Subject: Walking-training wheelchair for our rehabilitation catalogue

Hello,

We sell rehabilitation equipment to clinics and therapy practices. They ask for an electric wheelchair that brings a seated patient to standing in a harness, then rolls along while he walks between its side frames. Today two therapists hold him up. We expect to sell 300 a year.

Users weigh up to 100 kg, with inside-leg heights of 700 to 850 mm. The suspension must hold 1470 N at rest. It takes our existing harness, which hangs from two welded rings of 6 mm wire. Its thigh loops hang up to 1,145 mm below the rings' tops and can be taken in by 205 mm. Standing up should take no more than 40 s, and one helper must be able to lower the user with no power. People lean on things: allow 500 N on the end of an armrest, 500 N on a footplate and 200 N on the hand control.

With the user seated, it passes doorways 800 mm wide and 2.0 m high, and is at most 1.3 m long. Walking is done on level floors under 2.3 m ceilings. For our van it must pack to 1.3 m high. Chair and harness together should weigh 51 kg.

Seated, it should drive at 5 km/h, climb a 1 in 8 ramp and cover 15 km on a charge. Please stay with 25.2 V, so that our chargers fit, and a continuous draw of 620 W. It is wiped down daily and crosses wet yards between buildings. We will have it tested to EN 12184.

Our catalogue price only works if the chair costs us less than 2,500 euros to build, tooling included over three years. How and where it is made is up to you.

Regards,
Product management, rehabilitation

## Design

**What the user's weight asks for**

The lift must move 100 kg (981 N) and hold 1470 N at rest. Two cases are harsher on the structure: 500 N on one armrest's end, and a 1 kN knock on a caster, which I add for kerbs. I calculate with 159.3 kg rolling, since I expect the chair to weigh about 59.3 kg.

**Standing up, yet passing a door**

A fixed gantry with a winch is simple. But even with the straps taken in, the rings must reach 850 + 1145 − 205 = 1790 mm, and hook, winch and beam above them leave hardly any room under a 2.0 m door. I let the whole back frame rise instead. Two links, 466 mm long, turn from 14° below level to 35.5° above. The hip pivot rises from 567 to 951 mm, so the hooks rise 383 mm. The overhead arms' tops stand at 1.64 m seated and 2.03 m raised.

The arms are 12.7 mm plate. Each carries 735 N at 249 mm from its hinge: 183 N m, or 46 MPa beside its slots. A stop pin 72 mm from the hinge takes 2.5 kN, so the lock pin doesn't.

**Keeping the back upright**

Link, back frame and actuator alone leave the back free to tip. A levelling rod on cranks of 25 mm closes a parallelogram. An open rod 75 mm from the link's axis would pull a third as hard, but the gap beside the 80 mm link would shrink from 26 to 19 mm next to the user's fingers. I hide the rod inside the link and accept the force.

That force peaks with the lift up and 500 N on an armrest's end. The moment is 500 × 0.38 = 190 N m. The actuator returns 38 N m, and the remaining 152 N m on a 22.7 mm lever pull 6.7 kN. The S355 rod sees 105 MPa at its eyes.

The seat turns on the hip bar. A 200 mm guide link on each side lays it nearly level when down and swings it through about 105°, behind the legs, as the frame rises.

**A lift that holds with a dead motor**

Near the top the hooks rise 1.68 mm per millimetre of stroke. The user asks 981 × 1.68 / 2 = 824 N per actuator, and some 20 kg of moving frame adds 165 N. The 1.5 N m gear motor on a Tr12x3 screw gives about 1300 N at 41% efficiency. At 200 rpm the 253 mm stroke takes 25 s unloaded.

The screw's 5.2° lead angle is too close to the friction angle to trust. A finer screw would lock, but lift more slowly. I put a spring-applied brake on each motor: 0.15 × 19 = 2.8 N m at the screw, against 1400 N × 3 mm / 2π = 0.67 N m from the heaviest load. A steel safety nut follows the bronze one.

Without power, a helper puts a hand crank into each motor's gear. Slipping the brake takes 2.8 / 0.07 = 40 N plus gearbox drag, about 55 N, and 84 turns seat the user.

**Drives behind the walker**

Front drive would climb kerbs better, but each drive unit reaches 160 mm inward and would leave a 166 mm gap for two feet. The drives therefore go to the rear, with 203 mm casters in front.

A 1 kN knock at a caster's axle would put 4.9 kN on the lower of two 6001 bearings 35 mm apart, which are rated 2.4 kN at rest, and bend a 12 mm stem to 800 MPa. The stems are therefore 20 mm thick and turn in 6004 bearings 41 mm apart. The lower one sees 1000 × (137.5 + 41) / 41 = 4.4 kN of its 5.0 kN, and the stem bears 137.5 N m at 175 MPa without help from its spacers.

I size for 8°, a little over 1 in 8. Gravity asks 217 N and rolling about 26 N, so each wheel needs 243 × 0.127 / 2 = 15.4 N m. The bought 250 W motor with 28:1 planetary gear gives 17 N m, and 125 rpm is 6 km/h. Its brake holds 2 × 28 = 56 N m at the wheel.

The anti-tip rollers, 26 mm off the floor, land at 8.3° of tilt. That leaves 3.6 mm at the foot of a 1 in 8 ramp and 1 mm at 8°, before the hollow tyres sag. The sag must be measured, and the rollers set higher if they touch.

**A frame without big tools**

Die-cast side frames would need large tools, and only 900 chairs in three years would share their cost within the 2,500 euros. I use stock instead:

- Side beams are sawn 6061 tube, 60 × 25 × 2.4; links are tube, 80 × 25 × 2.
- Each front leg is milled from 19.05 mm plate, with the lift's horn and a tang that plugs into the beam.
- Hip plates, uprights, arms, rails and guides are laser-cut 6061, 9.53 or 12.7 mm thick. They stay flat; only fits, threads, countersinks and the pad screws' holes are machined.
- Link ends, caster blocks and gear cases are milled; crossmembers and actuator columns are sawn extrusions.
- Pins and stems are turned from 42CrMo4, and the caster forks pressed from S355.
- The controller box is bent 5052 sheet, welded and gasketed.
- Moulds are kept for PP mudguards, ABS actuator covers and keypad case and PA6-GF30 footplates, with 1° of draft, and for the foam of pads and cushions.

Most dowel holes that carry load are reamed through both pieces together, since holes made apart would not line up at a close fit. Such pairs are numbered and replaced as sets.

Drive units, lift motors, screws, joystick, battery and hooks are bought; the harness is the customer's own.

**Supply, stopping and leads**

A 25.2 V, 15.6 Ah battery slides on to a rail on the box. The joystick's stop key is in series with the main switch and feeds relay, gate drivers and brakes, so it stops the chair without a controller.

The control lead runs under the armrest, through the right link, along an 11 mm groove in the leg and inside the beam. Actuator leads hang in loops below their gear cases. All five leads plug in under the box.

**Building and servicing**

Legs, posts and motor plates go on the beams, then crossmembers join the sides. Wheels, casters and box follow. The hip frame is lowered in; links and actuators are fitted from outside, and the seat's guides are screwed on from inside. Seat cushion, backrest, armrests, controls, harness and battery come last. Once its cover is off, an actuator comes away with its two end screws and one plug.

**Check against the brief**

- 300 a year: met in the choice of processes.
- 100 kg user: met, 990 N needed of 1300 N per actuator.
- 1470 N at rest: to be tested on the whole frame; arms and brakes hold it by calculation. A swaying user is harder on the uprights: about 180 MPa at 145 N sideways per hook, an estimate to be tested.
- Inside leg 700 to 850 mm: met. The thigh loops hang at 781 mm with the lift up and straps let out; straps take in 205 mm, and the lift stops lower for short users.
- Harness rings: met; the hook's bowl is 18 mm wide inside.
- 40 s: 25 s unloaded; loaded, to be tested.
- Lowering without power: met by calculation; crank force to be tested.
- Armrest, 500 N: met, about 90 MPa beside its windows, where 6061-T6 yields at 240 MPa. The rod's pull bears on the link tube's dowel holes at 6700 / (2 × 8 × 2) = 209 MPa, against a bearing yield of about 380 MPa, which I'd watch for wear in an endurance test.
- Footplate, 500 N: to be tested.
- Hand control, 200 N: met, 115 MPa in its bracket and 163 MPa with the load at the unit's front tip, of the same 240 MPa.
- Doorway: met seated and rolling straight, 720 mm wide over the trailing casters' axle screws and 1.64 m high. In a turn or on reversing, a caster swings out to 461 mm from the middle; 461 + 348 = 809 mm then misses the doorway, so a shorter trail has to be worked out. Raised, the chair doesn't pass a 2.0 m door.
- Length 1.3 m: met, 1.14 m.
- Ceiling 2.3 m: met, 2.03 m.
- Packed 1.3 m: met, about 1.15 m with arms folded.
- 51 kg: missed, about 59.3 kg. Plate and bolted joints cost this weight. At least 59.3 − 51 = 8.3 kg must come out, and on top of it whatever the toe guards add. Legs, hip plates and uprights weigh only about 7 kg together, so the rest of the frame and the bought units must get lighter too; how far they can, without letting the raised chair tip back sooner, has to be worked out, and it adds cost. If strength or price forbids part of it, would you accept a heavier chair?
- 5 km/h and 1 in 8: met by the drives, with 6 km/h and (194 + 26) × 0.127 / 2 = 14.0 of 17 N m per wheel; the rollers' clearance is open.
- 15 km: rolling takes about 108 Wh at the wheels, of 393 Wh in the battery; motor losses and up to 3 h × 58 W = 174 Wh for brakes and electronics come on top; to be tested.
- 25.2 V: met. 620 W: met on the ramp, about 500 W for the motors at 6 km/h, so 420 W at 5 km/h, plus 2.3 × 25.2 = 58 W for brakes and electronics; short peaks reach 30 A, or 756 W.
- Wet yards, wiping: sealed bearings, plugs and box; to be tested.
- EN 12184: to be tested.
- 2,500 euros: not costed. Stock plate, bought drives and shared link ends and gears serve it; eight moulds, the extrusion dies and the forks' press tool count against it. Parts, labour and tools must be priced before any are ordered.

Other weak spots: raised, the chair balances on its rear axle at about 9° of tilt, so a sensor stops the lift from rising above 3° of slope, and speed is held to 2 km/h. In a 1 kN knock only the nut's clamp keeps a caster's fork square on its stem, which a test must prove. The walking lane is 445 mm wide at the seat posts, but the footplate ledges narrow it to 362 mm in front, and a caster can swing inward ahead of the feet. Each caster needs a toe guard round the inside of its swing, and this need is missed. A guard must hang low enough to stop a shoe, yet clear kerbs and the foot of a ramp, and it mustn't bend into the tyre when someone steps on it; its height, section and fixing have to be worked out. The guards leave less than 2 × (312 − 149.5) = 325 mm between them, so a walking trial must show whether that is enough.

The model that follows still has no toe guards, too long a caster trail and its full weight. I won't release the chair for users until guards and a shorter trail are built in and tried, and the tests left open above are passed. The weight holds up the release only if you can't accept it.

design.py (build123d, millimetres) builds the pieces and their assembly, and ends with product, the parts list, where each made piece names the folder of its shop programs. Its other words: bodies: what moves as one, the first standing still; joins: how the copies of a body hold; joints: a tree, each at 0 in the pose drawn; stops: copies that meet at the end of a range; loops: pins that close a linkage; couples: gears, screws, belts and cables; rolls: how it runs on the floor; cables: drawn only; order: each copy with the way it comes from, and how far; show: about six seconds of the product at work; along: threaded on before the wire is fixed; bends: pressed aside as the other moves; carries: the load of its use; yearly: how many are made in a year; spec: the ratings, loads, sizes and flows of such a product; drives: what moves each axis; tools: tool points with their payload; tolerances: datums, sizes and fits that matter, by piece. Part 1 of 5:

FILE: design.py
"""Gait-training electric wheelchair: a rear-drive chair whose back frame rises on two levelled links and stands its user up in a harness.

x runs forward from the rear axle, z up from the floor, and the chair's right side is at -y. Sizes named _Y are distances from the middle.
"""
import math
from collections import defaultdict
from contextlib import contextmanager

from build123d import *


RIGHT, LEFT = -1, 1
SIDES = {RIGHT: "right", LEFT: "left"}
UP = (Align.CENTER, Align.CENTER, Align.MIN)
PITCH = {3: 0.5, 4: 0.7, 5: 0.8, 6: 1, 8: 1.25, 10: 1.5, 12: 1.75}
CLEAR = {3: 3.4, 4: 4.5, 5: 5.5, 6: 6.6, 8: 9, 10: 11}
DRAFT = 1
PLATE, THICK_PLATE, SHEET = 9.53, 12.7, 1.52  # stock gauges
FLANGE, END_PLAY = 1, 0.1  # flange of a dry bush; end play of a pivot
PRESS, SEAT_PRESS = 0.03, 0.01  # reamed under size for a dowel; bored under size for a ball bearing
DOWEL, DOWEL_L = 8, 24
DOWEL_TIGHT, DOWEL_FREE = DOWEL - PRESS, DOWEL + PRESS
DOWEL_WIDE = DOWEL + 0.12  # where two dowels only locate a piece that is reamed on its own
HARD_WASHER = 1.6  # between a shoulder screw and the aluminium that it is screwed into


def polar(radius, angle, about=(0, 0)):
    return about[0] + radius * math.cos(math.radians(angle)), about[1] + radius * math.sin(math.radians(angle))


def turned(point, angle, about=(0, 0)):
    return polar(point[1], angle + 90, polar(point[0], angle, about))


def heading(start, end):
    return math.degrees(math.atan2(end[1] - start[1], end[0] - start[0]))


# ---- base: side beams, legs, crossmembers
WHEEL_R, CASTER_R = 127, 101.5
AXLE = (0, WHEEL_R)
BEAM_SLOPE, BEAM_H, BEAM_W, BEAM_WALL = 37, 60, 25, 2.4
BEAM_FROM, BEAM_TO = 60, 660  # along the beam, from the axle
BEAM_Y = 265
BEAM_IN, BEAM_OUT = BEAM_Y - BEAM_W / 2, BEAM_Y + BEAM_W / 2
LEG_T, LEG_Y = 19.05, BEAM_IN + BEAM_WALL  # leg and insert go in with 1 mm to spare, and are screwed to the beam's inner wall
LEG_OUT = LEG_Y + LEG_T
TANG_H, TANG_FROM = 54, 528  # the leg's tang in the beam
STUD_AT = 550
POST_BOLTS, POST_DOWELS = [(580, -16), (580, 6), (645, -16), (645, 16)], [(545, -18), (624, -16)]
CABLE_GROOVE, GROOVE_WAY = 11, [(TANG_FROM - 10, 19.5), (590, 19.5), (622, 0), (BEAM_TO + 50, 0)]  # for the control cable and its plug: past the stud, then on the knee's neutral axis
INSERT_L = 98  # tapped block in the beam's rear end
MOTOR_PLATE_BOLTS, MOTOR_PLATE_DOWELS = [(s, n) for s in (80, 140) for n in (-14, 14)], [(71, 0), (149, 0)]
GUARD_BOLTS, RIVET_NUT_D, RIVET_NUT_HEAD, GUARD_HOLE = [(165, 12), (195, 12)], 7, 0.6, 8.5  # the nuts' heads lie in the mudguard's holes
BEAM_PORTS, LOOM_HOLE, LEAD_HOLE = {"loom": 235, "actuator": 455}, 20, 14  # for grommets; a plug passes each
INNER_PLATE_Y = BEAM_IN - PLATE
CROSS_W, CROSS_WALL, CROSS_BOLT = 40, 2.5, 28  # crossmembers
CROSS_AT = [(88, 110), (172, 110)]
LEG_SLOPE, LEG_SLOTS = -40, [((622, 508), 50, 12), ((697, 445), 54, 18), ((770, 384), 52, 20)]  # upper end, length, width
LEG_FRONT, LEG_HEEL, LEG_FOOT, LEG_DATUM, LEG_NEST = 880, 835, 182, (640, 450), 52
CROTCH_AT, CROTCH_R = 685, 30  # along the beam
KNEE_WINDOW = [(546, 566, 12), (567, 538, 12), (590, 560, 14), (588, 591, 12), (551, 591, 12)]  # the ring round it bears a 1 kN knock on the caster at 120 MPa
HORN_WINDOW = [(545, 605, 7), (594, 605, 7), (592, 626, 30), (575, 660, 7), (548, 640, 12)]
ANKLE_WINDOW = [(830, 318, 7), (847, 340, 7), (864, 322, 12), (864, 302, 7), (843, 302, 7)]  # the strips beside it bear the whole user on one footplate at 175 MPa
BLOCK_BOLTS = [(x, z) for x in (846, 868) for z in (247, 279)]
BRACKET_BOLTS_AT = [(846, 223), (868, 223)]  # high in the foot bracket, 33 above the heel on which it pries
ANTI_TIP, ANTI_TIP_D, ANTI_TIP_W = (-185, 51), 50, 15.6  # lands at 8.3 degrees of tilt, so it clears an 8 degree ramp; on the rollers the raised chair balances at 17


def on_beam(s, n=0):
    return turned((s, n), BEAM_SLOPE, AXLE)


def on_leg_stock(point):
    return turned((point[0] - LEG_DATUM[0], point[1] - LEG_DATUM[1]), LEG_NEST)


# ---- casters, footplates
STEM_X, STEM_Y, TRAIL = 730, 312, 48
BLOCK_Z, BLOCK_H, BLOCK_BOSS = 232, 72, 26
LOWER_SEAT, UPPER_SEAT, BLOCK_COVER_BOLTS = 13, 30, [(29, 0), (125, -10)]
FORK_T, FORK_W, FORK_BEND, FORK_Z, CROWN_L = 4.76, 54, 9, 212, 46
STEM_D, STEM_HEAD, STEM_HEAD_H = 20, 30, 5  # a 1 kN knock at the caster's axle bends the stem to 175 MPa
RELIEF_D, RELIEF_L = 7.7, 3.15  # thread undercut for M10
STEM_BEARING, STEM_BEARING_W, HUB_BEARING = 42 - SEAT_PRESS, 12, 22 - SEAT_PRESS  # seats of 6004 and 608 bearings, and the width of a 6004
CASTER_HUB_W, CASTER_RIM_W, CASTER_RIM_R, CASTER_SEAT_R, CASTER_TYRE_W, CASTER_WEB = 40, 36, 66, 62, 45, 13
REFLECTOR = (104, 26, 3)
FOOT_GAP = 24
FOOT_X, FOOT_Y, FOOT_Z, FOOT_T, FOOT_PIN_D = 857, LEG_Y - FOOT_GAP, 218, 22, 10  # the footplate's hinge
FOOT_W, FOOT_L, KNUCKLE_L, EAR_W, FOOT_PLAY, FOOT_FLIP = 150, 216, 60, 20, 0.85, 94

# ---- rear wheels and drive units
WHEEL_Y, TYRE_W, RIM_W, RIM_R, RIM_SEAT_R, SPOKE_R = 316, 52, 44, 99, 95, 84
RIM_BARREL = 3  # the wall under each tyre
TYRE_GRIP, CASTER_TYRE_GRIP = 3, 1.5  # a tyre's bore is so much under its seat, a side
SHAFT_D, KEY, HUB_D, HUB_L, CAP_SEAT, RIM_WEB = 17, 5, 52, 26, 36, 12  # 17 mm shaft with a DIN 6885 key
STEEL_HUB_D, STEEL_HUB_HEAD, STEEL_HUB_TIGHT, KEYWAY = 30, 2, 0.06, SHAFT_D / 2 + 2.3  # the fit holds 240 N m
CAP_H, CAP_PRY, CAP_GROOVE_D, CAP_GROOVE, CAP_DIMPLES = 4, 1.2, 33.5, (2, 4), [polar(13, 72 * k) for k in range(5)]  # the groove squeezes a 33 x 1.5 O-ring by 17%
GEARBOX_D, GEARBOX_L, GEARBOX_PCD, GEARBOX_PILOT, NOSE_D = 92, 56, 74, 54, 40
MOTOR_D, MOTOR_L, BRAKE_D, BRAKE_L, DRIVE_RATIO = 96, 66, 80, 38, 28
COLLAR_D, COLLAR_FLAT, LEVER_Y, LEVER_T, LEVER_L, LEVER_DROOP, LEVER_THROW = 50, 23, 259, 7.94, 165, -7, 20
GUARD_T, GUARD_W, GUARD_Z, GUARD_DROP, GUARD_LIP = 3, 66, 276, 52, 16
GUARD_REAR, GUARD_BEND, GUARD_FRONT, GUARD_R, GUARD_ARC = -130, -8, 182, 190, 42

# ---- controller box and battery; the box's frame lies on the crossmembers, x up the beam
BOX_AT, BOX_L, BOX_W, BOX_H = (130, 131), 476, 138, 60  # on four 1 mm washers, clear of the frame as it twists
TRAY_W, TRAY_L, TRAY_H, TRAY_END_Y = BOX_W - 2 * SHEET - 0.4, 470, BOX_H - 6.5, 232
GASKET_T, GASKET_W = 5, 6  # the tray's rim squeezes it by 30%
TRAY_BOLTS = [(x, y) for x in (-56, 56) for y in (-110, 110)]
LID_BOLT_Y, LID_BOLT_Z = 150, 18
PLUGS = {"Motor": (16, 8), "Actuator": (12, 5), "Control": (10, 5)}  # diameters of each keyed push-in plug and of its lead
PLUG_L, PLUG_GRIP, PLUG_NOSE, SOCKET_FRONT, SOCKET_BACK, SOCKET_NUT = 28, 22, 9, 20, 8, 4
PORTS = {"Motor": (0, 162), "Actuator": (-9, 189), "Control": (9, 215)}  # sockets in the tray's floor, between the crossmembers
TRAY_PORTS = [(kind, s, (x, s * y)) for kind, (x, y) in PORTS.items() for s in SIDES if (kind, s) != ("Control", LEFT)]
LOOP_PLUG, ARMREST_PLUG = (508, -88, 288), (432, 0, -26)  # the plugs in the actuators' loops, and the one under the control bracket
LOOM_Z = 51  # the wires cross the box 11 above the tallest plug
BOARD_T, BOARD_Z = 1.6, 10
DRIVE_BOARD, DRIVE_BOARD_Y, LIFT_BOARD, LIFT_BOARD_Y = (104, 200), 48, (104, 84), -104
BOARD_INSET = 5
DRIVE_SOCKETS = {"battery": (30, 84), "motor left": (-18, 88), "motor right": (-18, -88), "control": (32, -91), "switch": (18, -91), "lift supply": (42, -68), "lift link": (42, -80)}  # from the board's middle
LIFT_SOCKETS = {"actuator right": (-18, -34), "actuator left": (-18, 34), "supply": (32, 30), "link": (36, -31)}
RAIL_X, RAIL_L, RAIL_BOLTS, RAIL_SINK = 12, 310, (-110, 0, 110), 1.6
RAIL_STEM, RAIL_HEAD, RAIL_STEP, RAIL_TIP, RAIL_TAPER = 24, 40, 5, 18, 30  # the tip finds the battery's slot from 3 mm aside
BATTERY, BATTERY_CAP, KEY_SWITCH, CHARGE_CAP = (82, 336, 94), 22, (34, 20), (66, 18)  # in its right end: height, diameter
DOCK_L, DOCK_BOLTS, DOCK_PORT = 36, (-20, 20), 12
NOSE, NOSE_Z, LOCK_D, LOCK_THROW, DOCK_H = (30, 16, 12), 22, 8, 6, 46  # the battery's contact nose and the dock's lock
SWITCH_AT, SWITCH_HOLE = (-46, -208), 23

# ---- lift linkage
PIVOT, LINK_L = (533, 680), 466
LIFT, LIFT_LOW, LIFT_HIGH = 26, -14, 35.5  # the links' slope: as drawn, seated, standing
LINK_H, LINK_W, LINK_WALL, LINK_GAP = 80, 25, 2, 55
END_Y, END_T, END_FLOOR, END_BOSS_T, END_RIM, END_BOSS_D, TONGUE_L = LEG_OUT + FLANGE, 21, 10, 19.2, 3, 25, 65
END_LAND, TONGUE_W = 26, LINK_H - 2 * LINK_WALL - 0.7
TONGUE_BOLTS, TONGUE_DOWELS, TONGUE_DOWEL_L = [(x, y) for x in (72, 106) for y in (-22, 22)], [(89, -22), (89, 22)], 14
TUBE_FROM = LINK_GAP + 0.3  # the sawn ends stand clear: the dowels set the link's length to 0.05, as the reamed eyes set the rod's
END_COVER_T, END_COVER_BOLTS = 2, [(31, -16), (31, 16), (-44, 0)]
CRANK_R, CRANK_ANGLE, CRANK_D, CRANK_BODY, CRANK_TIGHT = 25, -101, 12, 16, 0.05  # the levelling parallelogram
CRANK_SLOT, CRANK_DOWEL_R = CRANK_BODY + 1, 24  # a dowel across the pivot ties the pin's second seat to the first
ROD_T, ROD_W, ROD_EYE = 7.94, 18, 22  # pulls 6.7 kN under the armrests, pushes 2.7 kN under the backrest, buckles at 7.2
PIN_D, PIN_COLLAR, PIN_COLLAR_T, PIN_SHANK, PIN_SHANK_L, PIN_PLAIN = 15, 26, 3, 12, 31, 10  # the collar seats 30 kN at 74 MPa, and stays shut to 120 N m
PIN_HEX, PIN_HEX_L, PIN_TAP = 8, 5, 18
DISC_D, DISC_T = 76, 12
STUD_D, STUD_FLATS, STUD_FLATS_L, EYE_W = 24, 21, 12, 24

# ---- back frame; its points are given from the hip pivot
HIP_Y = LEG_OUT - THICK_PLATE
THRUST_PIN = (-22, 152)
ARMREST_SLOPE, ARMREST_AT, ARMREST_L, ARMREST_H = 6, (0, 190), 332, 38
ARMREST_WINDOWS, PAD_BOLTS = [(36, 82), (106, 192), (216, 288)], (94, 204, 302)
CLIPS = PAD_BOLTS[::2]  # these hold the control cable too
PAD_FROM, PAD_L, PAD_W, PAD_H, STRIP_T, STRIP_W = 30, 385, 48, 28, PLATE, 36
STRIP_SLOTS, STRIP_SLOT_W = [(54, 72), (116, 182), (226, 262)], 18  # where the armrest's bar carries the strip
BRACKET_BOLTS, CONTROL_L, CONTROL_W, CONTROL_FROM = (352, 388), 250, 30, 338
KEYPAD_AT, KEYPAD, KEYPAD_WALL, KEY_PITCH, KEYPAD_BOLT = 458, (76, 34, 27), 2, 24, 52
KEY_WELL, KEY_GUARD_H = 16, 5.5  # each lift key lies 2 mm down in a guard ring, out of a forearm's reach
JOYSTICK_AT, JOYSTICK_BOLTS = 562, (-16, 16)
HIP_BAR_D, HIP_BAR_BORE, HIP_JOURNAL, HIP_BAR_TAP = 30, 10, 25, 28  # drawn tube 30 x 10
GUIDE_Y = INNER_PLATE_Y - HARD_WASHER - FLANGE - PLATE
RAIL_Y = GUIDE_Y - HARD_WASHER - FLANGE - PLATE  # inner face of the seat rails and back uprights
FRICTION_D, FRICTION_T, ARM_SPRING_GAP = 40, 1, 1.1  # 530 N on the fibre washer drag 3.4 N m, as much as the arm's weight
ARM_Y = RAIL_Y - FRICTION_T - THICK_PLATE
HINGE_Y = RAIL_Y + THICK_PLATE + FLANGE
BACK_HINGE, BACK_LEAN, BACK_W, BACK_FOLD = (4, 172), 7, 40, 90
LATCH_DROP, LATCH_D, BACK_STOP_D, HINGE_SEAT, HINGE_SEAT_D = 82, 8, 8, 9, 10.02
STOP_GAP, BACK_PLAY = 0.3, 0.7  # the stop stands clear, so that the latches always find their holes; what that adds to the fold at each end
LATCH_SINK, RAMP_FROM, RAMP_L, RAMP_ANGLE = 10.7, -13, 17, 25  # a ramp pushes the latch pin in as the backrest rises, and a countersink draws it home
HINGE_BOLTS, HINGE_DOWELS = [(0, -28), (0, -56)], [(0, -14), (0, -70)]  # along the upright from its hinge
BACK_BARS, BACK_STRAPS, BACK_STRAP_W, BACK_STRAP_T = (-40, 222), (62, 165, 262), 38, 1.5  # along the upright
STRAP_SLOT_AT, STRAP_SLOT_W = 6, 10  # across it
TIE_AT = (8, 304)  # the tie takes a swaying user's moment out of the uprights above their top slots
WINDER_CLIPS, WINDER_TIP, CLIP_RISE, CLIP_T, CLIP_W = [(x, y) for x in (-8, 8) for y in (-45, 45)], 75, 9, 0.5, 10  # the hand cranks lie behind it
ARM_HINGE, ARM_W, ARM_LOCK, ARM_STOP, ARM_STOP_D, ARM_TAIL, ARM_FOLD = (-112, 541), 44, 44, 72, 10, -38, 195.5
ARM_SPINE = [(0, 0), (8, 205), (50, 480)]  # from the arm's hinge
HOOK_HOLE, HOOK_HOLE_D = (249, 516), 14  # the hook's only seat: from further back the user would tip the chair
JIB_HOLES, JIB_HOLE_D = [(128, 494), (188, 505)], 18
ARM_SLOTS, ARM_SLOT_W = [((1, 62), (7, 156)), ((11, 200), (20, 266)), ((27, 310), (42, 398))], 13

# ---- seat; its frame turns about the hip pivot
SEAT_PIN, SEAT_RAIL_L, SEAT_RAIL_W, SEAT_BARS = (320, -56), 438, 32, (107, 369)
SEAT_SLOTS = [(138, 205), (235, 292), (402, 436)]
POST_TOP, POST_SLOT, GUIDE_L, GUIDE_W = (235, 640), (140, 205), 200, 32
BAR_W, BAR_T, BAR_BOLT = 30, 12, 16
TIE_HOLE, TIE_HOLES = 16, [s * y for s in SIDES for y in (12, 72, 96, 120, 144, 168)]  # they lighten the tie
CUSHION, CUSHION_H, CUSHION_R, CUSHION_EDGE, CLOTH, BOARD_PLY = 420, 58, 34, 16, 1, 6.5
FOAM_CORE, FOAM_CORE_PITCH, FOAM_CORES, BOARD_VENT = (80, 32), 97, 4, 8  # cored from below, each hollow vented through the board
CUSHION_BOLTS = (SEAT_BARS[1] - SEAT_BARS[0], 300)
LAP_W, LAP_REACH, LAP_BUCKLE, LAP_ANCHOR = 38, 140, (46, 64, 14), (-36, 12, 2)  # the lap belt holds the user on the tipping seat until the harness is taut
LAP_EAR, LAP_BAR, LAP_SLOT = 42, 5, 3

# ---- lift actuator: y runs from its foot pin to its top pin, x to the motor's side
ACT_Y, CASE_W, CASE_X, CASE_Y, GEAR_FLOOR, HEAD_T = 321, 48, (-32, 66), (17, 44), 22, 8
CASE_BOLTS = [(x, z) for x in (-25, 60) for z in (-18.5, 18.5)]
MODULE, TEETH, GEAR_T, GEAR_HUB, GEAR_L, BACKLASH = 1, 41, 10, 17, 19, 0.08
MOTOR_X = MODULE * TEETH
LIFT_MOTOR_D, LIFT_MOTOR_L, LIFT_MOTOR_PCD, LIFT_MOTOR_BOSS, LIFT_SHAFT_L, JOURNAL = 42, 101.5, 32, 25, 22, 8
LIFT_BRAKE_L, ENCODER_L = 22, 8
SCREW_D, SCREW_LEAD, NUT_D, NUT_L = 12, 3, 22, 22  # DIN 103 Tr12x3
SAFETY_NUT_L, NUT_WEAR = 10, 1
NUT_Z = SAFETY_NUT_L + NUT_WEAR  # the bronze nut's place in the piston
TUBE_Y = CASE_Y[1] + HEAD_T
COLUMN_X, COLUMN_W, COLUMN_WALL, COLUMN_L, CHAMBER = (-32, 19), 32, 2, 372, (34, 28)
SPIGOT_L, SPIGOT_BOLTS, THRUST_D, THRUST_H = 26, [(-11, 10), (11, 10)], 19, 7
RAM, RAM_WALL, PISTON_L, PISTON_SPIGOT, PISTON_PIN, PISTON_CAM = (30, 24), 2, NUT_Z + NUT_L + 4, 24, 9.7, 1.2
COLLAR_T, COLLAR_SPIGOT, CAP_T, CAP_REACH, CAP_SHANK = 10, 14, 7, 15, 34
LIMIT_BOARD, LIMIT_BOARD_X, LIMIT_FROM, LIMIT_LEAD_Y, LIMIT_LEAD_HOLE = (27.4, 357), -28.4, TUBE_Y + 0.5, TUBE_Y + 9, 12
# Without power a helper lowers the user with two hand cranks, one in each motor's gear: they slip the brakes at 55 N, and 84 turns seat the user
WINDER_HEX, WINDER_SHANK, WINDER_THROW, WINDER_GRIP, WINDER_BEND = 8, 170, 70, (14, 70), 12
WINDER_SOCKET, WINDER_GUIDE, WINDER_BOSS = 5, 9.5, 17
COVER_WALL, COVER_TOP, COVER_DEPTH, LEAD_X, COVER_BOLTS = 2.5, 27, 47, 26, [(20, 31), (-14, 48)]

# ---- harness, from the hip pivot
HOOK_DROP, RING_W, RING_H, RING_EYE, RING_WIRE, WEB_W, WEB_T = 88, 80, 66, 42, 6, 44, 2
VEST_X, VEST_HALF, VEST_Z, VEST_T, VEST_SEAM, BELT_H = 225, (112, 168), (255, 460), 5, 405, 50
THIGH_Z, THIGH_TAKE_IN, THIGH_LOOP, THIGH_FRONT_Y = -170, 205, (192, 178), 72  # the loops hang 780 above the floor at most, so every user stands with the seat folded behind the legs
STRAP_X, STRAP_Y = (VEST_X - 62, VEST_X + 42), VEST_HALF[1] + VEST_T + WEB_T / 2 + 0.3
BUCKLES, BUCKLE_L, BUCKLE_T = [(STRAP_X[0], 0.86), (STRAP_X[1], 0.5), (STRAP_X[1], 0.86)], 14, WEB_T + 6  # each shoulder strap's sliders, by their share of its length


def hip_at(lift):
    return polar(LINK_L, 180 - lift, PIVOT)


def stroke_at(lift):
    """Distance between the actuator's pins."""
    return math.dist(FOOT_PIN, turned(THRUST_PIN, 0, hip_at(lift)))


def seat_pin_at(lift):
    hip, reach = hip_at(lift), math.hypot(*SEAT_PIN)
    span = math.dist(hip, POST_TOP)
    return polar(reach, heading(hip, POST_TOP) - math.degrees(math.acos((reach**2 + span**2 - GUIDE_L**2) / (2 * reach * span))), hip)


def on_back(point):
    return turned(point, 0, HIP)


def on_upright(across, along):
    return turned((across, along), BACK_LEAN, BACK_HINGE)


def on_armrest(along, above=0):
    return turned((along, above), ARMREST_SLOPE, ARMREST_AT)


FOOT_PIN, HIP = on_beam(STUD_AT), hip_at(LIFT)
TOP_PIN, GUIDE_PIN = on_back(THRUST_PIN), seat_pin_at(LIFT)
SEAT_ANGLE = heading(HIP, GUIDE_PIN) - heading((0, 0), SEAT_PIN)
ACT_ANGLE, ACT_L = heading(FOOT_PIN, TOP_PIN), stroke_at(LIFT)
RETRACT, EXTEND = stroke_at(LIFT_LOW) - ACT_L, stroke_at(LIFT_HIGH) - ACT_L
CRANK, CRANK_DOWEL = polar(CRANK_R, CRANK_ANGLE), polar(-CRANK_DOWEL_R, CRANK_ANGLE)
SCREW_SHOULDER = TUBE_Y + SPIGOT_L
PISTON_HOME = SCREW_SHOULDER + 3  # the piston's underside, seated
PISTON_Y = PISTON_HOME - RETRACT
RAM_L = ACT_L + CAP_REACH - PISTON_Y - PISTON_L
SCREW_END = PISTON_Y + EXTEND + PISTON_L + PISTON_SPIGOT
LEAF_REACH, LIMIT_PIN_PITCH = 12, 5.08  # from a limit switch's middle to the bow of its leaf, and to its outer pins
LIMIT_SWITCHES = (PISTON_HOME + 1.5 + LEAF_REACH, PISTON_Y + EXTEND + PISTON_L - 1.5 - LEAF_REACH)


# ---------------------------------------------------------------- sketch helpers
def rounded(corners):
    """A face inside the corners (x, y, radius); a corner without a radius is sharp."""
    if sum(a[0] * b[1] - a[1] * b[0] for a, b in zip(corners, [*corners[1:], corners[0]])) < 0:
        corners = corners[::-1]
    points, edges, ends = [Vector(c[0], c[1]) for c in corners], [], []
    for k, corner in enumerate(corners):
        here, radius = points[k], corner[2] if len(corner) > 2 else 0
        back, on = (points[k - 1] - here).normalized(), (points[(k + 1) % len(points)] - here).normalized()
        half = math.radians(back.get_angle(on)) / 2
        reach = radius / math.tan(half)
        ends.append((here + back * reach, here + on * reach))
        if radius:
            edges.append(Edge.make_three_point_arc(ends[-1][0], here + (back + on).normalized() * (radius / math.sin(half) - radius), ends[-1][1]))
    edges += [Edge.make_line(a[1], b[0]) for a, b in zip(ends, ends[1:] + ends[:1]) if (a[1] - b[0]).length > 1e-6]
    face = Face(Wire(edges))
    return face if face.normal_at().Z > 0 else -face


def slot(start, end, width):
    """A round-ended slot between two centres."""
    corners = [turned((x, y), heading(start, end), start) for x, y in ((-width / 2, -width / 2), (math.dist(start, end) + width / 2, -width / 2), (math.dist(start, end) + width / 2, width / 2), (-width / 2, width / 2))]
    return rounded([(*c, width / 2) for c in corners])


def window(start, end, width, radius):
    """A rectangular window from edge to edge, with round corners."""
    length = math.dist(start, end)
    return rounded([(*turned(c, heading(start, end), start), radius) for c in ((0, -width / 2), (length, -width / 2), (length, width / 2), (0, width / 2))])


def discs(centres, diameter):
    return [Face(Wire.make_circle(diameter / 2, Plane((*c, 0)))) for c in centres]


def bore(at, way, diameter, depth, point=0.8):
    """The room that a drill leaves, from a spot on a face along a direction. point: the drill's share of the diameter, less than 1 under a thread."""
    hole = Solid.make_cylinder(diameter / 2, depth, Plane(at, z_dir=way))
    tip = Plane(Vector(at) + Vector(way).normalized() * depth, z_dir=way)
    return hole + Solid.make_cone(point * diameter / 2, 0, 0.3 * point * diameter, tip) if point else hole


def lathed(profile):
    """A solid turned about z from the corners (r, z, radius) of its half section."""
    return Solid.revolve(Plane.XZ * rounded(profile), 360, Axis.Z)


def hexagon(across_flats):
    return rounded([polar(across_flats / math.sqrt(3), 60 * k) for k in range(6)])


def prism(face, low, high, plane=Plane.XY):
    return Solid.extrude(plane.offset(low) * face, plane.z_dir * (high - low))


def tube(outside, inside, low, high):
    return lathed([(inside / 2, low), (outside / 2, low), (outside / 2, high), (inside / 2, high)])


def as_part(*adds, cuts=()):
    with BuildPart() as part:
        add(adds)
        if cuts:
            add(list(cuts), mode=Mode.SUBTRACT)
    return part.part


# ---------------------------------------------------------------- base
def side_beam(side):
    """x along the beam, y across its height, z through its width; the right beam's outer wall is at +z."""
    out = -side
    with BuildPart() as beam:
        with BuildSketch(Plane.YZ.offset(BEAM_FROM)):
            RectangleRounded(BEAM_H, BEAM_W, BEAM_WALL)
            Rectangle(BEAM_H - 2 * BEAM_WALL, BEAM_W - 2 * BEAM_WALL, mode=Mode.SUBTRACT)
        extrude(amount=BEAM_TO - BEAM_FROM)
        add([bore((*p, -out * BEAM_W / 2), (0, 0, out), CLEAR[8], 5) for p in MOTOR_PLATE_BOLTS + POST_BOLTS], mode=Mode.SUBTRACT)
        add([bore((*p, -out * BEAM_W / 2), (0, 0, out), DOWEL_FREE, 5) for p in POST_DOWELS], mode=Mode.SUBTRACT)
        add([bore((*p, -out * BEAM_W / 2), (0, 0, out), DOWEL_WIDE, 5) for p in MOTOR_PLATE_DOWELS], mode=Mode.SUBTRACT)
        add([bore((*p, out * BEAM_W / 2), (0, 0, -out), RIVET_NUT_D, 5) for p in GUARD_BOLTS], mode=Mode.SUBTRACT)
        add(bore((STUD_AT, 0, out * BEAM_W / 2), (0, 0, -out), STUD_D + 1, 5), mode=Mode.SUBTRACT)  # the stud passes, and seats on the tang
        add(bore((STUD_AT, 0, -BEAM_W), (0, 0, 1), CLEAR[10], 2 * BEAM_W), mode=Mode.SUBTRACT)
        add(bore((BEAM_PORTS["loom"], 0, -out * BEAM_W / 2), (0, 0, out), LOOM_HOLE, 5), mode=Mode.SUBTRACT)  # the loom leaves for the box
        add(bore((BEAM_PORTS["actuator"], -BEAM_H / 2, 0), (0, 1, 0), LEAD_HOLE, 5), mode=Mode.SUBTRACT)  # the actuator's lead enters
    return beam.part


def make_side_beam_right():
    return side_beam(RIGHT)


def make_side_beam_left():
    return side_beam(LEFT)


def make_beam_insert():
    with BuildPart() as insert:
        with BuildSketch():
            add(window((BEAM_FROM, 0), (BEAM_FROM + INSERT_L, 0), TANG_H, 0))
            add(window((91, 0), (129, 0), 42, 7), mode=Mode.SUBTRACT)
            add(discs(MOTOR_PLATE_BOLTS, 8) + discs(MOTOR_PLATE_DOWELS, DOWEL_TIGHT), mode=Mode.SUBTRACT)
        extrude(amount=LEG_T)
    return insert.part


def make_front_leg():
    """Leg, horn and tang in one plate, sketched in the chair's x and z and turned to lie along its stock."""
    plate = Plane((*on_leg_stock((0, 0)), 0), (*polar(1, LEG_NEST), 0), (0, 0, 1))
    with BuildPart() as leg:
        with BuildSketch(plate):
            add(rounded([(*on_beam(TANG_FROM, -TANG_H / 2), 5), (*on_beam(CROTCH_AT, -TANG_H / 2), CROTCH_R), (LEG_HEEL - 18, 300, 40), (LEG_HEEL, 266, 40), (LEG_HEEL, LEG_FOOT, 14), (LEG_FRONT, LEG_FOOT, 14),
                         (LEG_FRONT, 336, 50), (606, 558, 30), (607, 622, 90), (556, 726, 34), (489, 700, 30), (531, 606, 40), (*on_beam(BEAM_TO + 22, TANG_H / 2), 36), (*on_beam(TANG_FROM, TANG_H / 2), 5)]))
            add([rounded(corners) for corners in (KNEE_WINDOW, HORN_WINDOW, ANKLE_WINDOW)], mode=Mode.SUBTRACT)
            add([slot(top, polar(length, LEG_SLOPE, top), width) for top, length, width in LEG_SLOTS], mode=Mode.SUBTRACT)
            add(discs([PIVOT], PIN_SHANK) + discs([turned(CRANK, 0, PIVOT)], CRANK_BODY) + discs([FOOT_PIN], CLEAR[10]), mode=Mode.SUBTRACT)
            add(discs([turned(CRANK_DOWEL, 0, PIVOT)] + [on_beam(*p) for p in POST_DOWELS], DOWEL_TIGHT), mode=Mode.SUBTRACT)
            add(discs([on_beam(*p) for p in POST_BOLTS], 8) + discs(BLOCK_BOLTS + BRACKET_BOLTS_AT, CLEAR[8]), mode=Mode.SUBTRACT)
        extrude(amount=LEG_T)
        with BuildSketch(plate.offset(LEG_T)):  # cable way from the knee's window into the beam
            add([slot(on_beam(*a), on_beam(*b), CABLE_GROOVE) for a, b in zip(GROOVE_WAY, GROOVE_WAY[1:])])
        extrude(amount=-CABLE_GROOVE, mode=Mode.SUBTRACT)
    return leg.part


def make_seat_post():
    """In the beam's frame; it lies behind the actuator and carries the seat guide. It is solid where the guide's slots sweep over it, beside the user's hand."""
    top = turned((POST_TOP[0] - AXLE[0], POST_TOP[1] - AXLE[1]), -BEAM_SLOPE)
    way = heading((STUD_AT + 10, 0), top)
    with BuildPart() as post:
        with BuildSketch():
            add(rounded([(STUD_AT - 20, -28, 12), (BEAM_TO, -28, 10), (BEAM_TO, 26, 10), (STUD_AT + 32, 26, 20), (*turned((17, -17), way, top), 17), (*turned((17, 17), way, top), 17)]))
            add(slot(*[turned((-down, 0), way, top) for down in POST_SLOT], 16), mode=Mode.SUBTRACT)
            add(discs(POST_BOLTS, CLEAR[8]) + discs(POST_DOWELS, DOWEL_WIDE) + discs([(STUD_AT, 0)], CLEAR[10]) + discs([top], 8), mode=Mode.SUBTRACT)
        extrude(amount=PLATE)
    return post.part


GEARBOX_BOLTS = [polar(GEARBOX_PCD / 2, 45 + 90 * k) for k in range(4)]
CROSS_BOLTS = [(a * CROSS_BOLT / 2, b * CROSS_BOLT / 2) for a in (-1, 1) for b in (-1, 1)]


def make_motor_plate():
    """In the beam's frame: it carries the drive unit, both crossmembers and the anti-tip roller."""
    tail = turned((ANTI_TIP[0], ANTI_TIP[1] - WHEEL_R), -BEAM_SLOPE)
    with BuildPart() as plate:
        with BuildSketch():
            add(rounded([(-30, -52, 45), (40, -52, 30), (70, -28, 30), (160, -28, 12), (194, 60, 30), (194, 130, 4), (66, 130, 4), (60, 60, 30), (-30, 52, 60), (tail[0] - 16, tail[1] + 16, 14), (tail[0] - 16, tail[1] - 14, 14)]))
            add([*discs([(102, 58), (148, 58), (130, 104)], 24), rounded([(-164, 32, 6), (-46, -28, 7), (-46, 38, 7), (-164, 49, 6)]), slot((102, 0), (118, 0), 24)], mode=Mode.SUBTRACT)
            add(discs([(0, 0)], GEARBOX_PILOT + 0.3) + discs(GEARBOX_BOLTS, CLEAR[6]) + discs(MOTOR_PLATE_BOLTS, CLEAR[8]) + discs(MOTOR_PLATE_DOWELS, DOWEL_WIDE) + discs([tail], 8), mode=Mode.SUBTRACT)
            add(discs([turned(p, 0, c) for c in CROSS_AT for p in CROSS_BOLTS], CLEAR[6]), mode=Mode.SUBTRACT)
        extrude(amount=PLATE)
    return plate.part


CROSS_VOID = [turned(p, 90 * k) for k in range(4) for p in ((CROSS_W / 2 - CROSS_WALL, -8), (CROSS_W / 2 - CROSS_WALL, 8), (11, 8), (8, 11))]


def make_crossmember():
    """A hollow extrusion along z with a screw boss in each corner."""
    with BuildPart() as member:
        with BuildSketch():
            Rectangle(CROSS_W, CROSS_W)
            add(rounded(CROSS_VOID), mode=Mode.SUBTRACT)
        extrude(amount=INNER_PLATE_Y, both=True)
        add([bore((*p, end * INNER_PLATE_Y), (0, 0, -end), 6, 20) for p in CROSS_BOLTS for end in (-1, 1)], mode=Mode.SUBTRACT)
        add([bore((-CROSS_BOLT / 2, CROSS_W / 2, y), (0, -1, 0), 5, 14) for _, y in TRAY_BOLTS[:2]], mode=Mode.SUBTRACT)
    return member.part


def guard_side(inset):
    """The side view of the deck's top, or of a face that far under it; z = 0 is the flange's foot."""
    arc, top = math.radians(GUARD_ARC), GUARD_DROP - inset
    corner = GUARD_BEND - (GUARD_R - inset) * math.tan(arc / 2)
    return rounded([(corner - top / math.tan(arc), 0), (GUARD_FRONT + 5, 0), (GUARD_FRONT + 5, top), (corner, top, GUARD_R - inset)])


def guard_block(x, y, radius):
    """A drafted block between two x and two y."""
    return extrude(window((x[0], sum(y) / 2), (x[1], sum(y) / 2), y[1] - y[0], radius), GUARD_DROP + 1, (0, 0, 1), taper=DRAFT, mode=Mode.PRIVATE)


def guard_body(side):
    with BuildPart() as body:
        add(guard_block((GUARD_REAR, GUARD_FRONT), (0, GUARD_W), 8))
        add(prism(guard_side(0), -GUARD_W - 1, 1, Plane.XZ), mode=Mode.INTERSECT)
        if side == RIGHT:
            mirror(about=Plane.XZ, mode=Mode.REPLACE)
    return body.part


GUARD_HOLES = [(x, (z - GUARD_Z + GUARD_DROP) * math.tan(math.radians(DRAFT)), z - GUARD_Z + GUARD_DROP) for x, z in (on_beam(*p) for p in GUARD_BOLTS)]
GUARD_INWARD = polar(1, -DRAFT)


def guard_shell(side):
    """y from the beam's outer face. Lip and flange run out before the tail, so that a hand only bends it down onto the tyre."""
    t, far = GUARD_T, (GUARD_REAR - 20, GUARD_FRONT + 20)

    def under(x, z):
        skirt = rounded([(GUARD_BEND, GUARD_DROP - t), (x, z), (far[1], z), (far[1], GUARD_DROP)])
        return prism((guard_side(t) - skirt).face(), -GUARD_W - 1, 1, Plane.XZ)

    with BuildPart() as guard:
        add(guard_body(LEFT))
        add(guard_block((far[0], GUARD_FRONT - t), (t, GUARD_W - t), 8 - t) & prism(guard_side(t), -GUARD_W - 1, 1, Plane.XZ), mode=Mode.SUBTRACT)
        add([under(100, 0), under(54, GUARD_DROP - GUARD_LIP) & guard_block(far, (t, GUARD_W + 5), 1)], mode=Mode.SUBTRACT)
        if side == RIGHT:
            mirror(about=Plane.XZ, mode=Mode.REPLACE)
    return guard.part


def mudguard(side):
    inward = Vector(0, side * GUARD_INWARD[0], GUARD_INWARD[1])
    return as_part(guard_shell(side), cuts=[bore(Vector(x, side * y, z) - inward, inward, GUARD_HOLE, GUARD_T + 2, False) for x, y, z in GUARD_HOLES])


def make_mudguard_right():
    return mudguard(RIGHT)


def make_mudguard_left():
    return mudguard(LEFT)


def make_beam_reflector():
    with BuildPart() as reflector:
        with BuildSketch():
            RectangleRounded(112, 22, 4)
        extrude(amount=10)
    return reflector.part


# ---------------------------------------------------------------- wheels
def spoke_windows(hub, rim, spoke, split):
    """The openings of five spokes that fork toward the rim."""
    faces = []
    for k in range(5):
        foot, tip = polar(hub, -36 + math.degrees(spoke * 1.1 / hub)), polar(rim, -36 + split + math.degrees(spoke * 0.75 / rim))
        faces.append(rounded([(*turned(p, 72 * k + 36), r) for p, r in ((foot, 3.3), (tip, 3.3), ((rim * 1.04, 0), rim * 0.6), ((tip[0], -tip[1]), 3.3), ((foot[0], -foot[1]), 3.3))]))
        wide = rim * math.sin(math.radians(split)) - spoke / 4
        faces.append(rounded([(*turned(p, 72 * k), r) for p, r in (((hub - 4, 0), 2.5), ((rim - 1, -wide), 2.5), ((rim - 1, wide), 2.5))]))
    return faces


def make_rear_rim():
    """z runs outward from the hub's inner end."""
    floor = HUB_L - STEEL_HUB_HEAD
    with BuildPart() as rim:
        add(lathed([(STEEL_HUB_D / 2, 0), (HUB_D / 2, 0), (HUB_D / 2, RIM_W - RIM_WEB, 3), (RIM_SEAT_R - RIM_BARREL, RIM_W - RIM_WEB, 3), (RIM_SEAT_R - RIM_BARREL, 0), (RIM_R, 0), (RIM_R, 4), (RIM_SEAT_R, 4), (RIM_SEAT_R, RIM_W - 4), (RIM_R, RIM_W - 4),
                    (RIM_R, RIM_W), (CAP_SEAT / 2, RIM_W), (CAP_SEAT / 2, floor), (STEEL_HUB_D / 2, floor)]))
        with BuildSketch(Plane.XY.offset(RIM_W)):
            add(spoke_windows(HUB_D / 2 + 6, SPOKE_R, 8, 10))
        extrude(amount=-RIM_W, mode=Mode.SUBTRACT)
    return rim.part


def make_wheel_hub():
    """Pressed into the rim from outside: the key and the shaft's shoulder bear on steel, and its head keeps the rim on."""
    r, head, under = (STEEL_HUB_D + STEEL_HUB_TIGHT) / 2, CAP_SEAT / 2 - 1, HUB_L - STEEL_HUB_HEAD
    with BuildPart() as hub:
        add(lathed([(SHAFT_D / 2, 0), (r - 0.5, 0), (r, 1.5), (r, under), (head, under), (head, HUB_L), (SHAFT_D / 2, HUB_L)]))
        add(prism(window((0, 0), (KEYWAY, 0), KEY, 0), 0, HUB_L), mode=Mode.SUBTRACT)
    return hub.part


def make_hub_cap():
    """An O-ring holds it with about 40 N; a fingernail or screwdriver gets under its rim."""
    rim, skirt = HUB_D / 2 - 2, CAP_SEAT / 2 - 0.1
    with BuildPart() as cap:
        add(lathed([(0, CAP_H), (rim - 4, CAP_H), (rim, CAP_PRY + 1), (rim, CAP_PRY), (skirt + 2, CAP_PRY), (skirt + 2, 0), (skirt, 0), (skirt, -5.4), (skirt - 0.6, -6), (CAP_SEAT / 2 - 3, -6), (CAP_SEAT / 2 - 3, 1), (0, 1)]))
        add(tube(CAP_SEAT, CAP_GROOVE_D, -CAP_GROOVE[1], -CAP_GROOVE[0]), mode=Mode.SUBTRACT)
        add([bore((*p, CAP_H), (0, 0, -1), 4, 0.8, 1) for p in CAP_DIMPLES], mode=Mode.SUBTRACT)
    return cap.part


def make_cap_ring():
    with BuildPart() as ring:
        Torus((CAP_SEAT + CAP_GROOVE_D) / 4, 0.75)
    return ring.part


def tyre(radius, width, seat, lip, seat_width, notches):
    """Bought, and drawn with its bore unstretched. z runs across from the middle."""
    half, crown = width / 2, width * 0.42
    with BuildPart() as part:
        add(lathed([(seat, -seat_width / 2), (lip + 0.3, -seat_width / 2), (lip + 0.3, -half + 3), (lip + 6, -half), (radius, -half, crown), (radius, half, crown), (lip + 6, half), (lip + 0.3, half - 3), (lip + 0.3, seat_width / 2), (seat, seat_width / 2)]))
        add([tube(2 * radius + 2, 2 * radius - 5, z - 1, z + 1) for z in (-7, 7)], mode=Mode.SUBTRACT)
        if notches:
            with Locations((0, 0, -half + 6), (0, 0, half - 6)):
                with PolarLocations(radius - 2, notches):
                    Box(12, 2.5, 14, mode=Mode.SUBTRACT)
    return part.part


def make_rear_tyre():
    return tyre(WHEEL_R, TYRE_W, RIM_SEAT_R - TYRE_GRIP, RIM_R, RIM_W - 8, 30)


def make_caster_tyre():
    return tyre(CASTER_R, CASTER_TYRE_W, CASTER_SEAT_R - CASTER_TYRE_GRIP, CASTER_RIM_R, CASTER_RIM_W - 10, 0)


def make_caster_rim():
    """z runs across from the middle; a 608 bearing sits in each end of the hub."""
    half, hub = CASTER_RIM_W / 2, CASTER_HUB_W / 2
    upper = [(8, hub - 7), (HUB_BEARING / 2, hub - 7), (HUB_BEARING / 2, hub), (16, hub), (16, CASTER_WEB / 2), (CASTER_SEAT_R - RIM_BARREL, CASTER_WEB / 2), (CASTER_SEAT_R - RIM_BARREL, half), (CASTER_RIM_R, half), (CASTER_RIM_R, half - 5), (CASTER_SEAT_R, half - 5)]
    with BuildPart() as rim:
        add(lathed(upper + [(r, -z) for r, z in reversed(upper)]))
        with BuildSketch():
            for k in range(5):
                add(rounded([(*turned(p, 72 * k + 36), r) for p, r in (((18, 0), 4), ((48, -22), 4), ((55, 0), 40), ((48, 22), 4))]))
                add(slot(polar(37, 72 * k), polar(48, 72 * k), 7))
        extrude(amount=half, both=True, mode=Mode.SUBTRACT)
    return rim.part


# ---------------------------------------------------------------- casters and footplates
BLOCK_BACK = LEG_OUT - STEM_Y
BLOCK_OUTLINE = [(-BLOCK_BOSS, 1 - BLOCK_BOSS, 22), (40, 1 - BLOCK_BOSS, 80), (LEG_HEEL - STEM_X - 12, BLOCK_BACK, 20), (LEG_FRONT - STEM_X - 1, BLOCK_BACK, 4), (LEG_FRONT - STEM_X - 1, 3, 18), (-BLOCK_BOSS, BLOCK_BOSS + 4, 22)]


def caster_block(side):
    """About the stem, z up from its underside."""
    with BuildPart() as block:
        with BuildSketch():
            add(rounded(BLOCK_OUTLINE))
            add(rounded([(38, -18, 7), (98, -31, 7), (98, 4, 7), (38, 12, 7)]), mode=Mode.SUBTRACT)
            Circle(18, mode=Mode.SUBTRACT)
        extrude(amount=BLOCK_H)
        add([tube(STEM_BEARING, 0, 0, LOWER_SEAT), tube(STEM_BEARING, 0, BLOCK_H - UPPER_SEAT, BLOCK_H)], mode=Mode.SUBTRACT)  # seats of two 6004 bearings
        add([bore((x - STEM_X, BLOCK_BACK, z - BLOCK_Z), (0, 1, 0), 8, 21) for x, z in BLOCK_BOLTS], mode=Mode.SUBTRACT)
        add([bore((*p, BLOCK_H), (0, 0, -1), 3, 10) for p in BLOCK_COVER_BOLTS], mode=Mode.SUBTRACT)
        if side == RIGHT:
            mirror(about=Plane.XZ, mode=Mode.REPLACE)
    return block.part


def make_caster_block_right():
    return caster_block(RIGHT)


def make_caster_block_left():
    return caster_block(LEFT)


def make_block_cover():
    with BuildPart() as cover:
        with BuildSketch():
            add(rounded(BLOCK_OUTLINE))
            add(discs(BLOCK_COVER_BOLTS, CLEAR[3]), mode=Mode.SUBTRACT)
        extrude(amount=END_COVER_T)
    return cover.part


def make_block_reflector():
    with BuildPart() as reflector:
        with BuildSketch():
            RectangleRounded(*REFLECTOR[:2], 4)
        extrude(amount=REFLECTOR[2])
    return reflector.part


FORK_DROP = FORK_Z - CASTER_R
FORK_CHEEK = [(-CROWN_L / 2, -FORK_BEND), (-CROWN_L / 2, -48, 50), (TRAIL - 6, -FORK_DROP - 20, 14), (TRAIL + 20, -FORK_DROP + 2, 14), (CROWN_L / 2, -48, 30), (CROWN_L / 2, -FORK_BEND)]
FORK_SLOT = ((8, -58), (21, -76), 11)


def make_caster_fork():
    """About the stem; z = 0 is the crown's underside."""
    half = FORK_W / 2
    with BuildPart() as fork:
        with BuildSketch(Plane.YZ):
            add(rounded([(-half, -FORK_BEND), (-half, 0, FORK_BEND), (half, 0, FORK_BEND), (half, -FORK_BEND), (half + FORK_T, -FORK_BEND), (half + FORK_T, FORK_T, FORK_BEND + FORK_T), (-half - FORK_T, FORK_T, FORK_BEND + FORK_T), (-half - FORK_T, -FORK_BEND)]))
        extrude(amount=CROWN_L / 2, both=True)
        with BuildSketch(Plane.XZ.offset(half), Plane.XZ.offset(-half - FORK_T)):
            add(rounded(FORK_CHEEK))
            add([slot(*FORK_SLOT), *discs([(TRAIL, -FORK_DROP)], 8.3)], mode=Mode.SUBTRACT)
        extrude(amount=FORK_T)
        Cylinder(STEM_D / 2 + 0.15, 4 * FORK_T, mode=Mode.SUBTRACT)
    return fork.part


STEM_SEAT = BLOCK_Z + BLOCK_H - UPPER_SEAT + STEM_BEARING_W - FORK_Z  # the top of the upper bearing, from the crown's underside
NUT_SPACER_L = 5  # bridges the undercut, so that the whole nut is on the thread, and spreads its clamp to the bearing's inner ring
STEM_L = STEM_SEAT + NUT_SPACER_L + 12.4

def make_caster_stem():
    with BuildPart() as stem:
        add(lathed([(0, -STEM_HEAD_H), (STEM_HEAD / 2 - 1, -STEM_HEAD_H), (STEM_HEAD / 2, 1 - STEM_HEAD_H), (STEM_HEAD / 2, 0), (STEM_D / 2 - 0.005, 0), (STEM_D / 2 - 0.005, STEM_SEAT - 1), (STEM_D / 2 - 0.5, STEM_SEAT - 0.5), (5, STEM_SEAT - 0.5), (5, STEM_L - 1), (4, STEM_L), (0, STEM_L)]))
        add(tube(STEM_D, RELIEF_D, STEM_SEAT - 0.5, STEM_SEAT - 0.5 + RELIEF_L), mode=Mode.SUBTRACT)
        add([prism(hexagon(6), -STEM_HEAD_H, 0), bore((0, 0, -STEM_HEAD_H), (0, 0, 1), 6.2, 7, 1)], mode=Mode.SUBTRACT)
    return stem.part


def spacer(outside, inside, length):
    with BuildPart() as sleeve:
        with BuildSketch():
            Circle(outside / 2)
            Circle(inside / 2, mode=Mode.SUBTRACT)
        extrude(amount=length)
    return sleeve.part


def make_crown_spacer():
    return spacer(26.5, 20.2, BLOCK_Z + LOWER_SEAT - STEM_BEARING_W - FORK_Z - FORK_T)


def make_stem_spacer():
    return spacer(26.5, 20.2, BLOCK_H - LOWER_SEAT - UPPER_SEAT)


def make_nut_spacer():
    return spacer(26.5, 10.2, NUT_SPACER_L)


def make_axle_spacer():
    return spacer(12, 8.2, (FORK_W - CASTER_HUB_W) / 2)


def make_hub_spacer():
    return spacer(12, 8.2, CASTER_HUB_W - 14)


LEDGE = 50  # it reaches under the footplate's first cross rib
BRACKET_SECTION = [(-FOOT_GAP, 15), (-FOOT_GAP, -28), (-10, -28), (LEDGE, -16), (LEDGE, -FOOT_T / 2), (11, -FOOT_T / 2), (11, 5), (1, 15)]  # inward and up from the hinge


def make_foot_bracket():
    """A sawn extrusion: knuckle, and a ledge on which the lowered footplate rests."""
    with BuildPart() as bracket:
        with BuildSketch(Plane.YZ):
            add(rounded(BRACKET_SECTION))
            Circle((FOOT_PIN_D - PRESS) / 2, mode=Mode.SUBTRACT)
        extrude(amount=KNUCKLE_L / 2, both=True)
        add([bore((x - FOOT_X, -FOOT_GAP, z - FOOT_Z), (0, 1, 0), 8, 15) for x, z in BRACKET_BOLTS_AT], mode=Mode.SUBTRACT)
    return bracket.part


NOTCH = KNUCKLE_L / 2 + FOOT_PLAY
FOOT_DECK, FOOT_WALL = 3.5, 3


def footplate_body():
    half, ear = FOOT_W / 2, NOTCH + EAR_W
    side = [(NOTCH, 17, 1.5), (NOTCH, -11, 2), (ear, -11, 4), (half, 40, 30), (half, FOOT_L, 55)]
    with BuildPart() as body:
        with BuildSketch(Plane.XY.offset(-FOOT_T / 2)):
            add(rounded(side + [(-x, y, r) for x, y, r in reversed(side)]))
        extrude(amount=FOOT_T, taper=DRAFT)
        with BuildSketch(Plane.XY.offset(FOOT_T / 2)):  # tread ribs
            with Locations((0, 125)):
                with GridLocations(18, 0, 7, 1):
                    SlotOverall(110, 4, rotation=90)
        extrude(amount=1.2, taper=10)
    return body.part


def footplate_pockets():
    """The ribbed underside: eight cells in the plate and one in each ear."""
    half, cells = FOOT_W / 2 - FOOT_WALL - 0.5, []
    for s in (-1, 1):
        cells.append([(s * (NOTCH + 4), -7.5, 1.5), (s * (NOTCH + EAR_W - 3), -7.5, 1.5), (s * half, 41, 26), (s * half, 105, 2), (s * (NOTCH + 4), 105, 2)])
        cells.append([(s * 1.3, 48, 2), (s * (NOTCH + 1.4), 48, 2), (s * (NOTCH + 1.4), 105, 2), (s * 1.3, 105, 2)])
        cells.append([(s * 1.3, 21, 2), (s * (NOTCH + 1.4), 21, 2), (s * (NOTCH + 1.4), 45.4, 2), (s * 1.3, 45.4, 2)])
        cells.append([(s * 1.3, 107.6, 2), (s * (NOTCH + 1.4), 107.6, 2), (s * (NOTCH + 1.4), FOOT_L - 6, 2), (s * 1.3, FOOT_L - 4, 2)])
        cells.append([(s * (NOTCH + 4), 107.6, 2), (s * half, 107.6, 2), (s * half, FOOT_L - 26, 30), (s * (NOTCH + 4), FOOT_L - 6, 2)])
    with BuildPart() as pockets:
        with BuildSketch(Plane.XY.offset(-FOOT_T / 2)):
            add([rounded(c) for c in cells])
        extrude(amount=FOOT_T - FOOT_DECK, taper=DRAFT)
    return pockets.part


def make_footplate():
    """About its hinge, which runs along x; y points inward."""
    with BuildPart() as plate:
        add(footplate_body())
        add(footplate_pockets(), mode=Mode.SUBTRACT)
        add(bore((-FOOT_W / 2, 0, 0), (1, 0, 0), FOOT_PIN_D + 0.2, FOOT_W), mode=Mode.SUBTRACT)
    return plate.part


# ---------------------------------------------------------------- drive unit (bought): z runs outward from its flange face
WHEEL_SEAT = WHEEL_Y - RIM_W / 2 - INNER_PLATE_Y
MOTOR_END, SHAFT_END = -GEARBOX_L - MOTOR_L, WHEEL_SEAT + RIM_W
COLLAR_Z = (LEVER_Y - INNER_PLATE_Y - 4, LEVER_Y - INNER_PLATE_Y + LEVER_T + 3)


def make_gear_housing():
    r = GEARBOX_D / 2
    with BuildPart() as housing:
        add(lathed([(12, WHEEL_SEAT - 2), (NOSE_D / 2, WHEEL_SEAT - 2), (NOSE_D / 2, COLLAR_Z[0]), (GEARBOX_PILOT / 2, COLLAR_Z[0]), (GEARBOX_PILOT / 2, 0), (r, 0, 2), (r, -GEARBOX_L), (6, -GEARBOX_L), (6, 5 - GEARBOX_L), (r - 8, 5 - GEARBOX_L),
                    (r - 8, -16), (17.5, -16), (17.5, WHEEL_SEAT - 5), (12, WHEEL_SEAT - 5)]))
        add([bore((*p, 0), (0, 0, -1), 6, 14, False) for p in GEARBOX_BOLTS], mode=Mode.SUBTRACT)
    return housing.part


def make_output_bearing():
    """One of the two sealed ball bearings in the gearbox's nose."""
    return as_part(tube(35, 20.1, 0, 10))


def make_output_shaft():
    """With the planet carriers of both stages."""
    r = GEARBOX_D / 2 - 8.5
    with BuildPart() as shaft:
        add(lathed([(0, -22), (5.5, -22), (5.5, 7 - GEARBOX_L), (r - 8, 7 - GEARBOX_L), (r - 8, -17), (10, -17), (10, WHEEL_SEAT), (SHAFT_D / 2 - 0.01, WHEEL_SEAT), (SHAFT_D / 2 - 0.01, WHEEL_SEAT + HUB_L - 1), (5, WHEEL_SEAT + HUB_L - 1), (5, SHAFT_END - 1), (4, SHAFT_END), (0, SHAFT_END)]))
        for z, turn in ((10 - GEARBOX_L, 0), (-32, 60)):
            with Locations((0, 0, z)):
                with PolarLocations((r + 5.5) / 2, 3, turn):
                    Cylinder((r - 5.6) / 2, 11, align=UP)
        add(prism(slot((0, WHEEL_SEAT + 5.5), (0, WHEEL_SEAT + 20.5), KEY), SHAFT_D / 2 - 3, SHAFT_D, Plane.YZ), mode=Mode.SUBTRACT)
    return shaft.part


def make_motor_can():
    r = MOTOR_D / 2
    return as_part(lathed([(r - 3, -GEARBOX_L), (r, -GEARBOX_L), (r, MOTOR_END, 3), (6, MOTOR_END), (6, MOTOR_END + 6), (r - 3, MOTOR_END + 6)]), cuts=[bore((0, r, MOTOR_END + 13), (0, -1, 0), 10, 4, False)])


def make_motor_stator():
    with BuildPart() as stator:
        add(tube(MOTOR_D - 6, 52, MOTOR_END + 20, -GEARBOX_L - 8))
        with Locations((0, 0, MOTOR_END + MOTOR_L / 2)):
            with PolarLocations(32, 12):
                Box(14, 4, MOTOR_L, mode=Mode.SUBTRACT)
    return stator.part


def make_motor_rotor():
    """Sun pinion, magnet drum and brake disc on one shaft."""
    return as_part(lathed([(0, -23), (5, -23), (5, -GEARBOX_L - 8), (25.4, -GEARBOX_L - 8), (25.4, MOTOR_END + 20), (5, MOTOR_END + 20), (5, MOTOR_END - 0.2), (28, MOTOR_END - 0.2), (28, MOTOR_END - 5.8), (0, MOTOR_END - 5.8)]))


def make_brake_coil():
    return as_part(lathed([(9, MOTOR_END - 6), (31, MOTOR_END - 6), (31, MOTOR_END), (BRAKE_D / 2 - 2, MOTOR_END), (BRAKE_D / 2 - 2, MOTOR_END - BRAKE_L + 6), (9, MOTOR_END - BRAKE_L + 6)]))


def make_brake_cap():
    r, end = BRAKE_D / 2, MOTOR_END - BRAKE_L
    return as_part(lathed([(r - 2, MOTOR_END), (r, MOTOR_END), (r, end, 6), (0, end), (0, end + 2), (r - 2, end + 2, 4)]))


def collar_section(play):
    return Face(Wire.make_circle(COLLAR_D / 2 + play)) - window((COLLAR_FLAT + play, 0), (COLLAR_D, 0), COLLAR_D, 0)


def make_clutch_collar():
    """Turned by the lever, it draws the dog clutch out of the output shaft."""
    return as_part(prism(collar_section(0).face(), COLLAR_Z[0] + 0.1, COLLAR_Z[1]), cuts=[tube(NOSE_D + 0.1, 0, 0, WHEEL_SEAT)])


def make_freewheel_lever():
    with BuildPart() as lever:
        with BuildSketch():
            Circle(35)
            add(rounded([(0, -10), (LEVER_L - 42, -9, 4), (LEVER_L - 42, -18, 4), (LEVER_L, -18, 5), (LEVER_L, 18, 5), (LEVER_L - 42, 18, 4), (LEVER_L - 42, 9, 4), (0, 10)]))
            add(collar_section(0.15), mode=Mode.SUBTRACT)
        extrude(amount=LEVER_T)
        add(bore((0, -35, LEVER_T / 2), (0, 1, 0), 4, 12), mode=Mode.SUBTRACT)
    return lever.part


def make_anti_tip_roller():
    return as_part(lathed([(5.05, 0), (ANTI_TIP_D / 2, 0, 5), (ANTI_TIP_D / 2, ANTI_TIP_W, 5), (5.05, ANTI_TIP_W)]))


# ---------------------------------------------------------------- controller box and battery
def board_holes(size, y=0):
    rows = (-1, 1) if size[1] < 150 else (-1, 0, 1)
    return [(a * (size[0] / 2 - BOARD_INSET), y + b * (size[1] / 2 - BOARD_INSET)) for a in (-1, 1) for b in rows]


STANDOFFS = board_holes(DRIVE_BOARD, DRIVE_BOARD_Y) + board_holes(LIFT_BOARD, LIFT_BOARD_Y)
DOCK_Y, LOCK_Y = (BATTERY[1] + DOCK_L) / 2, (BATTERY[1] + NOSE[1]) / 2


def channel(width, low, high):
    """The section of a bent sheet that opens toward high."""
    half, t = width / 2, math.copysign(SHEET, high - low)
    return rounded([(-half, high), (-half, low, 2 * SHEET), (half, low, 2 * SHEET), (half, high), (half - SHEET, high), (half - SHEET, low + t, SHEET), (SHEET - half, low + t, SHEET), (SHEET - half, high)])
